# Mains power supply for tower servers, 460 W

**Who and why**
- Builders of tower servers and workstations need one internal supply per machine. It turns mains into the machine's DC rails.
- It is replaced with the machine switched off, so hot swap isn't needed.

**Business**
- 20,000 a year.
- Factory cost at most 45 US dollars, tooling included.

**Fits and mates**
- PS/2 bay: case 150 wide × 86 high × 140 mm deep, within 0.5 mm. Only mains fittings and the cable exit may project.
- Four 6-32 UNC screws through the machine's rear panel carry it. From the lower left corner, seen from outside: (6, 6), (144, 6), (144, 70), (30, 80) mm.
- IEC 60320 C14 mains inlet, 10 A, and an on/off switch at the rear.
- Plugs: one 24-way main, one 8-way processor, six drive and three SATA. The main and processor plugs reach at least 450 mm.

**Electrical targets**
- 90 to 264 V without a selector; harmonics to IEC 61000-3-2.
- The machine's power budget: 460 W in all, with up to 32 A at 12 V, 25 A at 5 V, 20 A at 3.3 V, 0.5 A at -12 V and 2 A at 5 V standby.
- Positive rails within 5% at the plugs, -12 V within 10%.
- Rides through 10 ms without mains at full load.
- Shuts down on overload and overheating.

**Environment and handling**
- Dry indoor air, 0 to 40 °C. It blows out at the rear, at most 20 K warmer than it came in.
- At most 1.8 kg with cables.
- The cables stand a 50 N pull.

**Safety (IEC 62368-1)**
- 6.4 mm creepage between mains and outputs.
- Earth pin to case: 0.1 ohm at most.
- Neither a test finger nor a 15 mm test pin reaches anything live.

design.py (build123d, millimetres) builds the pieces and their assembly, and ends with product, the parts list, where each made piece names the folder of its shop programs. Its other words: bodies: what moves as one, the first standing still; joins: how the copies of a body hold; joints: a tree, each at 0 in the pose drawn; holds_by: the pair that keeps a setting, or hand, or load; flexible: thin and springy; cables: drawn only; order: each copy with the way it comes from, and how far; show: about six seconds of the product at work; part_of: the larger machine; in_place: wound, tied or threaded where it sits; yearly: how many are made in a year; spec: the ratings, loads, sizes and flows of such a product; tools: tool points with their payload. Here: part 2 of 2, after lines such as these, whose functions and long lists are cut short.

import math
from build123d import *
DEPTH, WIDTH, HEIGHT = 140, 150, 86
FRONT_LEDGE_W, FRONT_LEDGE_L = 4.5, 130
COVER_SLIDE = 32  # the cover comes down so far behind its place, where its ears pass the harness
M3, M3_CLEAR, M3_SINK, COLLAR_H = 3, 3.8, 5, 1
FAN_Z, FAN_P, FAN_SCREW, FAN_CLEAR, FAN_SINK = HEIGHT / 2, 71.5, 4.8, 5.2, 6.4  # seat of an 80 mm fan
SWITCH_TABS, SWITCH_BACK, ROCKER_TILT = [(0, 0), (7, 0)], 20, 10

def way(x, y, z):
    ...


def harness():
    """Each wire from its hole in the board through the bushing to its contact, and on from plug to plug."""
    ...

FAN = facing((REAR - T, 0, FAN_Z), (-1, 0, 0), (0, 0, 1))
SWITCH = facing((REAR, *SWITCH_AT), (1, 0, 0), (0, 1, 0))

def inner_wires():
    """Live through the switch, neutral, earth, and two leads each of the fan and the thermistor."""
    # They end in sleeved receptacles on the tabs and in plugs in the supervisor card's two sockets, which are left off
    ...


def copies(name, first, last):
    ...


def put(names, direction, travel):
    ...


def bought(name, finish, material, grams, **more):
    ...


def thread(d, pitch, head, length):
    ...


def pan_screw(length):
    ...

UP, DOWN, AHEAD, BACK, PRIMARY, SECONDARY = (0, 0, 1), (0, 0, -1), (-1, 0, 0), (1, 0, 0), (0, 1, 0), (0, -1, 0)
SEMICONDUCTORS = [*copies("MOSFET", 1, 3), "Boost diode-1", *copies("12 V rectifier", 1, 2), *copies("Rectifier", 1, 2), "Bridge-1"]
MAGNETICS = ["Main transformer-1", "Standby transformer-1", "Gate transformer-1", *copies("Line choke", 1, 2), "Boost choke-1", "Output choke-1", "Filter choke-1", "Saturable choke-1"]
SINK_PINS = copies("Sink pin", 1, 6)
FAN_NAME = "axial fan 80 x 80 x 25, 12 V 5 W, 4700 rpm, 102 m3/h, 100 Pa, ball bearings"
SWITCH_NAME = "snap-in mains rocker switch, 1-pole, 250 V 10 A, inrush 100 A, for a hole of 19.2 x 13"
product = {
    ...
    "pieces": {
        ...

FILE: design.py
        "Bushing": {"folder": "bushing", "material": "PA6 V0", "finish": "black plastic"},
        "Seal": {"folder": "seal", "material": "PET", "finish": "#6f82c8 plastic", "flexible": True},
        "Insulator": {"folder": "insulator", "material": "PC V0", "finish": "black plastic"},
        "Sink insulator": {"folder": "sink_insulator", "material": "PC V0", "finish": "black plastic"},
        "Core insulator": {"folder": "core_insulator", "material": "PC V0", "finish": "black plastic"},

        "Board": {"folder": "board", "material": "FR4", "finish": "green plastic"},
        "Control card": {"folder": "control_card", "material": "FR4", "finish": "green plastic"},
        "Supervisor card": {"folder": "supervisor_card", "material": "FR4", "finish": "green plastic"},
        "Primary sink": {"folder": "primary_sink", "material": "aluminium 6063-T6", "finish": "aluminium"},
        "Secondary sink": {"folder": "secondary_sink", "material": "aluminium 6063-T6", "finish": "aluminium"},
        "Thermal pad": {"folder": "thermal_pad", "material": "silicone", "finish": "grey rubber"},
        # Watts are the greatest loss of any copy; they don't all occur at once
        "MOSFET": bought("MOSFET 600 V 20 A, TO-247, 13 W", "black plastic", "epoxy on copper", 6),
        "12 V rectifier": bought("dual Schottky rectifier 100 V 40 A, TO-247, 12 W", "black plastic", "epoxy on copper", 6),
        "Rectifier": bought("dual low-drop Schottky rectifier 45 V 40 A, TO-247, 14 W", "black plastic", "epoxy on copper", 6),
        "Boost diode": bought("ultrafast diode 600 V 15 A, TO-247, 3 W", "black plastic", "epoxy on copper", 6),
        "Bridge": bought("bridge rectifier GBU8K, 800 V 8 A, 11 W", "black plastic", "epoxy on copper", 4),
        "Bulk capacitor": bought("snap-in electrolytic capacitor 330 uF 450 V, 105 C, 25 x 45", "#16325c plastic", "aluminium in a sleeve", 36),
        "Main transformer": bought("forward transformer ERL35, 64 : 7 : 3 turns, 6 W loss", "#e3c82a plastic", "ferrite and copper", 110),
        "Standby transformer": bought("flyback transformer EE19, 5 V 2 A and 15 V bias", "#e3c82a plastic", "ferrite and copper", 12),
        "Gate transformer": bought("gate drive transformer EE13, 1 : 1", "#e3c82a plastic", "ferrite and copper", 5),
        "Line choke": bought("common-mode choke 2 x 3.3 mH 8 A", "copper", "ferrite and copper", 18),
        "Boost choke": bought("boost choke 480 uH, 250 uH at 9 A, 80 turns on a 27 mm High Flux ring", "copper", "nickel-iron powder and copper", 65),
        "Output choke": bought("coupled output choke 22 uH 32 A, three windings", "copper", "iron powder and copper", 95),
        "Filter choke": bought("output choke 10 uH 20 A", "copper", "iron powder and copper", 30),
        "Saturable choke": bought("saturable choke, amorphous core, 20 A, blocks 60 uVs", "copper", "amorphous iron and copper", 5),
        "Thermistor": bought("NTC thermistor 100 kohm B3950 in a ring lug M3, with leads", "tin", "copper, tinned", 0.6),
        "Sink screw": pan_screw(12),
        "Thermistor screw": pan_screw(8),
        "Board screw": pan_screw(8),
        "Sink pin": bought("knurled heat sink solder pin 2.5, stand-off 5", "tin", "brass, tinned", 0.7),
        "Control header": bought("right-angle pin header 2 x 5 at 2.54", "black plastic", "PBT-GF30 V0 and tinned brass", 0.9),
        "Supervisor header": bought("right-angle pin header 2 x 9 at 2.54", "black plastic", "PBT-GF30 V0 and tinned brass", 1.6),
        "Standoff": {"bought": "STANDOFF M3x6"},
        "Fan frame": bought(FAN_NAME, "black plastic", "PBT-GF30 V0", 43.5),
        "Fan rotor": bought(FAN_NAME, "dark grey plastic", "PBT-GF30 V0, on a steel ring magnet", 30),
        "Fan screw": bought("countersunk thread-forming fan screw 4.8 x 10", "nickel", "steel", 1.3, threads=thread(FAN_SCREW, -1.6, FAN_SINK, 10)),
        "Inlet": bought("snap-in mains inlet IEC 60320 C14, 250 V 10 A", "black plastic", "PA6 V0", 11),
        "Switch housing": bought(SWITCH_NAME, "black plastic", "pa66 V0", 3),
        "Switch rocker": bought(SWITCH_NAME, "black plastic", "pa66 V0", 1),
        "Earth stud": {"bought": "STUD M4x8"},
        "Toothed washer": bought("toothed lock washer M4, DIN 6798 A", "zinc steel", "spring steel", 0.2),
        "Earth lug": bought("crimp ring terminal M4, bare, 0.5-1.5 mm2", "tin", "copper, tinned", 0.56),
        "Earth nut": {"bought": "ISO4032 M4"},
        "Case screw": bought("countersunk screw M3 x 4, small head 5 x 1, cross recess", "nickel", "steel", 0.25, threads=thread(M3, 0.5, M3_SINK, 4)),
        "Harness tie": bought("cable tie 3.6 x 140, nylon, 180 N", "natural white nylon", "pa66", 0.7, flexible=True),
        "Strain relief tie": bought("cable tie 4.8 x 200, nylon, 220 N", "natural white nylon", "pa66", 1.3, flexible=True),
        "Processor lead tie": bought("cable tie 2.5 x 100, nylon, 80 N", "natural white nylon", "pa66", 0.3, flexible=True),
        "Drive lead tie": bought("cable tie 2.5 x 100, nylon, 80 N", "natural white nylon", "pa66", 0.3, flexible=True),
        "Main plug": bought("ATX main power plug, 2 x 12 at 4.2, with crimp contacts", "white plastic", "pa66 V0", 9),
        "Processor plug": bought("EPS processor power plug, 2 x 4 at 4.2, with crimp contacts", "white plastic", "pa66 V0", 3),
        "Drive plug": bought("drive power plug, 4 at 5.08, with crimp contacts", "white plastic", "pa66 V0", 3),
        "SATA plug": bought("SATA power plug, 15 at 1.27, with crimp contacts", "black plastic", "pa66 V0", 3),
    },
    "bodies": {"case": ["Base-1"], "rotor": ["Fan rotor-1"], "rocker": ["Switch rocker-1"]},
    "joins": [
        *[[name, "Base-1", "press"] for name in (*copies("Standoff", 1, 6), "Earth stud-1")],  # clinched: their flush heads are left off
        *[[name, "Base-1", "snap"] for name in ("Inlet-1", "Switch housing-1", "Bushing-1")],
        *[[name, "Primary sink-1", "press"] for name in SINK_PINS[:3]],
        *[[name, "Secondary sink-1", "press"] for name in SINK_PINS[3:]],
        *[[name, "Board-1", "solder"] for name in (*SEMICONDUCTORS, *MAGNETICS, *SINK_PINS, "Bulk capacitor-1")],
        *[[f"{name} header-1", board, "solder"] for name in ("Control", "Supervisor") for board in (f"{name} card-1", "Board-1")],
        *[[name, "Board-1", "glue"] for name in ("Main transformer-1", *MAGNETICS[3:8], "Bulk capacitor-1")],  # silicone, against shaking
        ["Insulator-1", "Base-1", "glue"], ["Sink insulator-1", "Primary sink-1", "glue"], ["Core insulator-1", "Main transformer-1", "glue"], ["Seal-1", "Cover-1", "glue"], ["Seal-1", "Base-1", "glue"],
    ],
    "joints": [
        {"name": "fan", "type": "hinge", "on": "case", "moves": "rotor", "at": list(FAN.position), "axis": list(way(*AHEAD))},
        {"name": "switch", "type": "hinge", "on": "case", "moves": "rocker", "at": list((SWITCH * Pos(0, 0, 1)).position), "axis": list(way(*UP)),
         "range": [0, 2 * ROCKER_TILT], "holds_by": ["Switch rocker-1", "Switch housing-1"]},  # by the switch's own over-centre spring
    ],
    "cables": harness() + inner_wires(),
    "order": [
        {"put": ["Base-1"]},
        put(copies("Standoff", 1, 6), DOWN, 10),
        put(["Earth stud-1"], BACK, 15),
        put(["Toothed washer-1"], AHEAD, 15), put(["Earth lug-1"], AHEAD, 15), put(["Earth nut-1"], AHEAD, 15),
        put(["Insulator-1"], UP, 95),
        {"put": ["Fan frame-1", "Fan rotor-1"], "path": [list(way(-FRONT_LEDGE_W, 0, 0)), list(way(0, 0, 95))]},
        put(copies("Fan screw", 1, 4), BACK, 15),
        {"group": "primary", "steps": [
            {"put": ["Primary sink-1"]}, put(SINK_PINS[:3], DOWN, 15), put(["Sink insulator-1"], UP, 10),
            put(copies("Thermal pad", 1, 4), SECONDARY, 30), put(SEMICONDUCTORS[:4], SECONDARY, 30), put(copies("Sink screw", 1, 4), SECONDARY, 30),
            put(["Bridge-1"], PRIMARY, 40), put(["Sink screw-9"], PRIMARY, 40)]},
        {"group": "secondary", "steps": [
            {"put": ["Secondary sink-1"]}, put(SINK_PINS[3:], DOWN, 15),
            put(copies("Thermal pad", 5, 8), PRIMARY, 30), put(SEMICONDUCTORS[4:8], PRIMARY, 30), put(copies("Sink screw", 5, 8), PRIMARY, 30),
            put(["Thermistor-1"], SECONDARY, 40), put(["Thermistor screw-1"], SECONDARY, 40)]},
        {"group": "control", "steps": [{"put": ["Control card-1"]}, put(["Control header-1"], SECONDARY, 10)]},
        {"group": "supervisor", "steps": [{"put": ["Supervisor card-1"]}, put(["Supervisor header-1"], PRIMARY, 10)]},
        {"group": "board", "steps": [
            {"put": ["Board-1"]}, put(["@control"], UP, 10), put(["@supervisor"], UP, 10), put([*MAGNETICS, "Bulk capacitor-1"], UP, 50), put(["Core insulator-1"], UP, 10),
            put(["@primary"], UP, 80), put(["@secondary"], UP, 80)]},
        put(["@board"], UP, 95),
        put(copies("Board screw", 1, 6), UP, 90),
        put(["Inlet-1"], BACK, 30),
        put(["Switch housing-1", "Switch rocker-1"], BACK, 25),
        put(["Bushing-1"], AHEAD, 15),  # the wires go in through its split first, and the bundle through the wall's throat
        {"put": ["Main plug-1", "Processor plug-1", *copies("Drive plug", 1, 6), *copies("SATA plug", 1, 3)], "from": [-1, 0, 0], "travel": 25},
        {"put": ["Strain relief tie-1", "Harness tie-1", "Processor lead tie-1", "Drive lead tie-1"], "in_place": "tied"},
        {"put": ["Cover-1"], "path": [list(way(COVER_SLIDE, 0, 0)), list(way(0, 0, 95))]},
        put(copies("Case screw", 1, 4), AHEAD, 10),
        put(copies("Case screw", 5, 6), UP, 10),
        put(copies("Case screw", 7, 8), BACK, 10),
        put(["Seal-1"], (-1, -1, 0), 15),
    ],
    "show": [{"move": {"switch": 2 * ROCKER_TILT}, "seconds": 1}, {"move": {"fan": 2880}, "seconds": 4, "steady": True}, {"move": {"switch": 0}, "seconds": 1}],
    "part_of": "server",
    "spec": {
        "volts": 230, "watts": 460, "grams": 1300, "size": [None, None, WIDTH],
        "mates": [["Inlet-1", "C14"], ["Base-1", "fan 80 seat"], ["Base-1", "6-32"]],
        "swap": {"pull": [-1, 0, 0], "grip": "Cover-1", "tools": True},
        "air": {"in": [-1, 0, 0], "watts": 115, "rise": 15, "inlet": 40},
    },
}
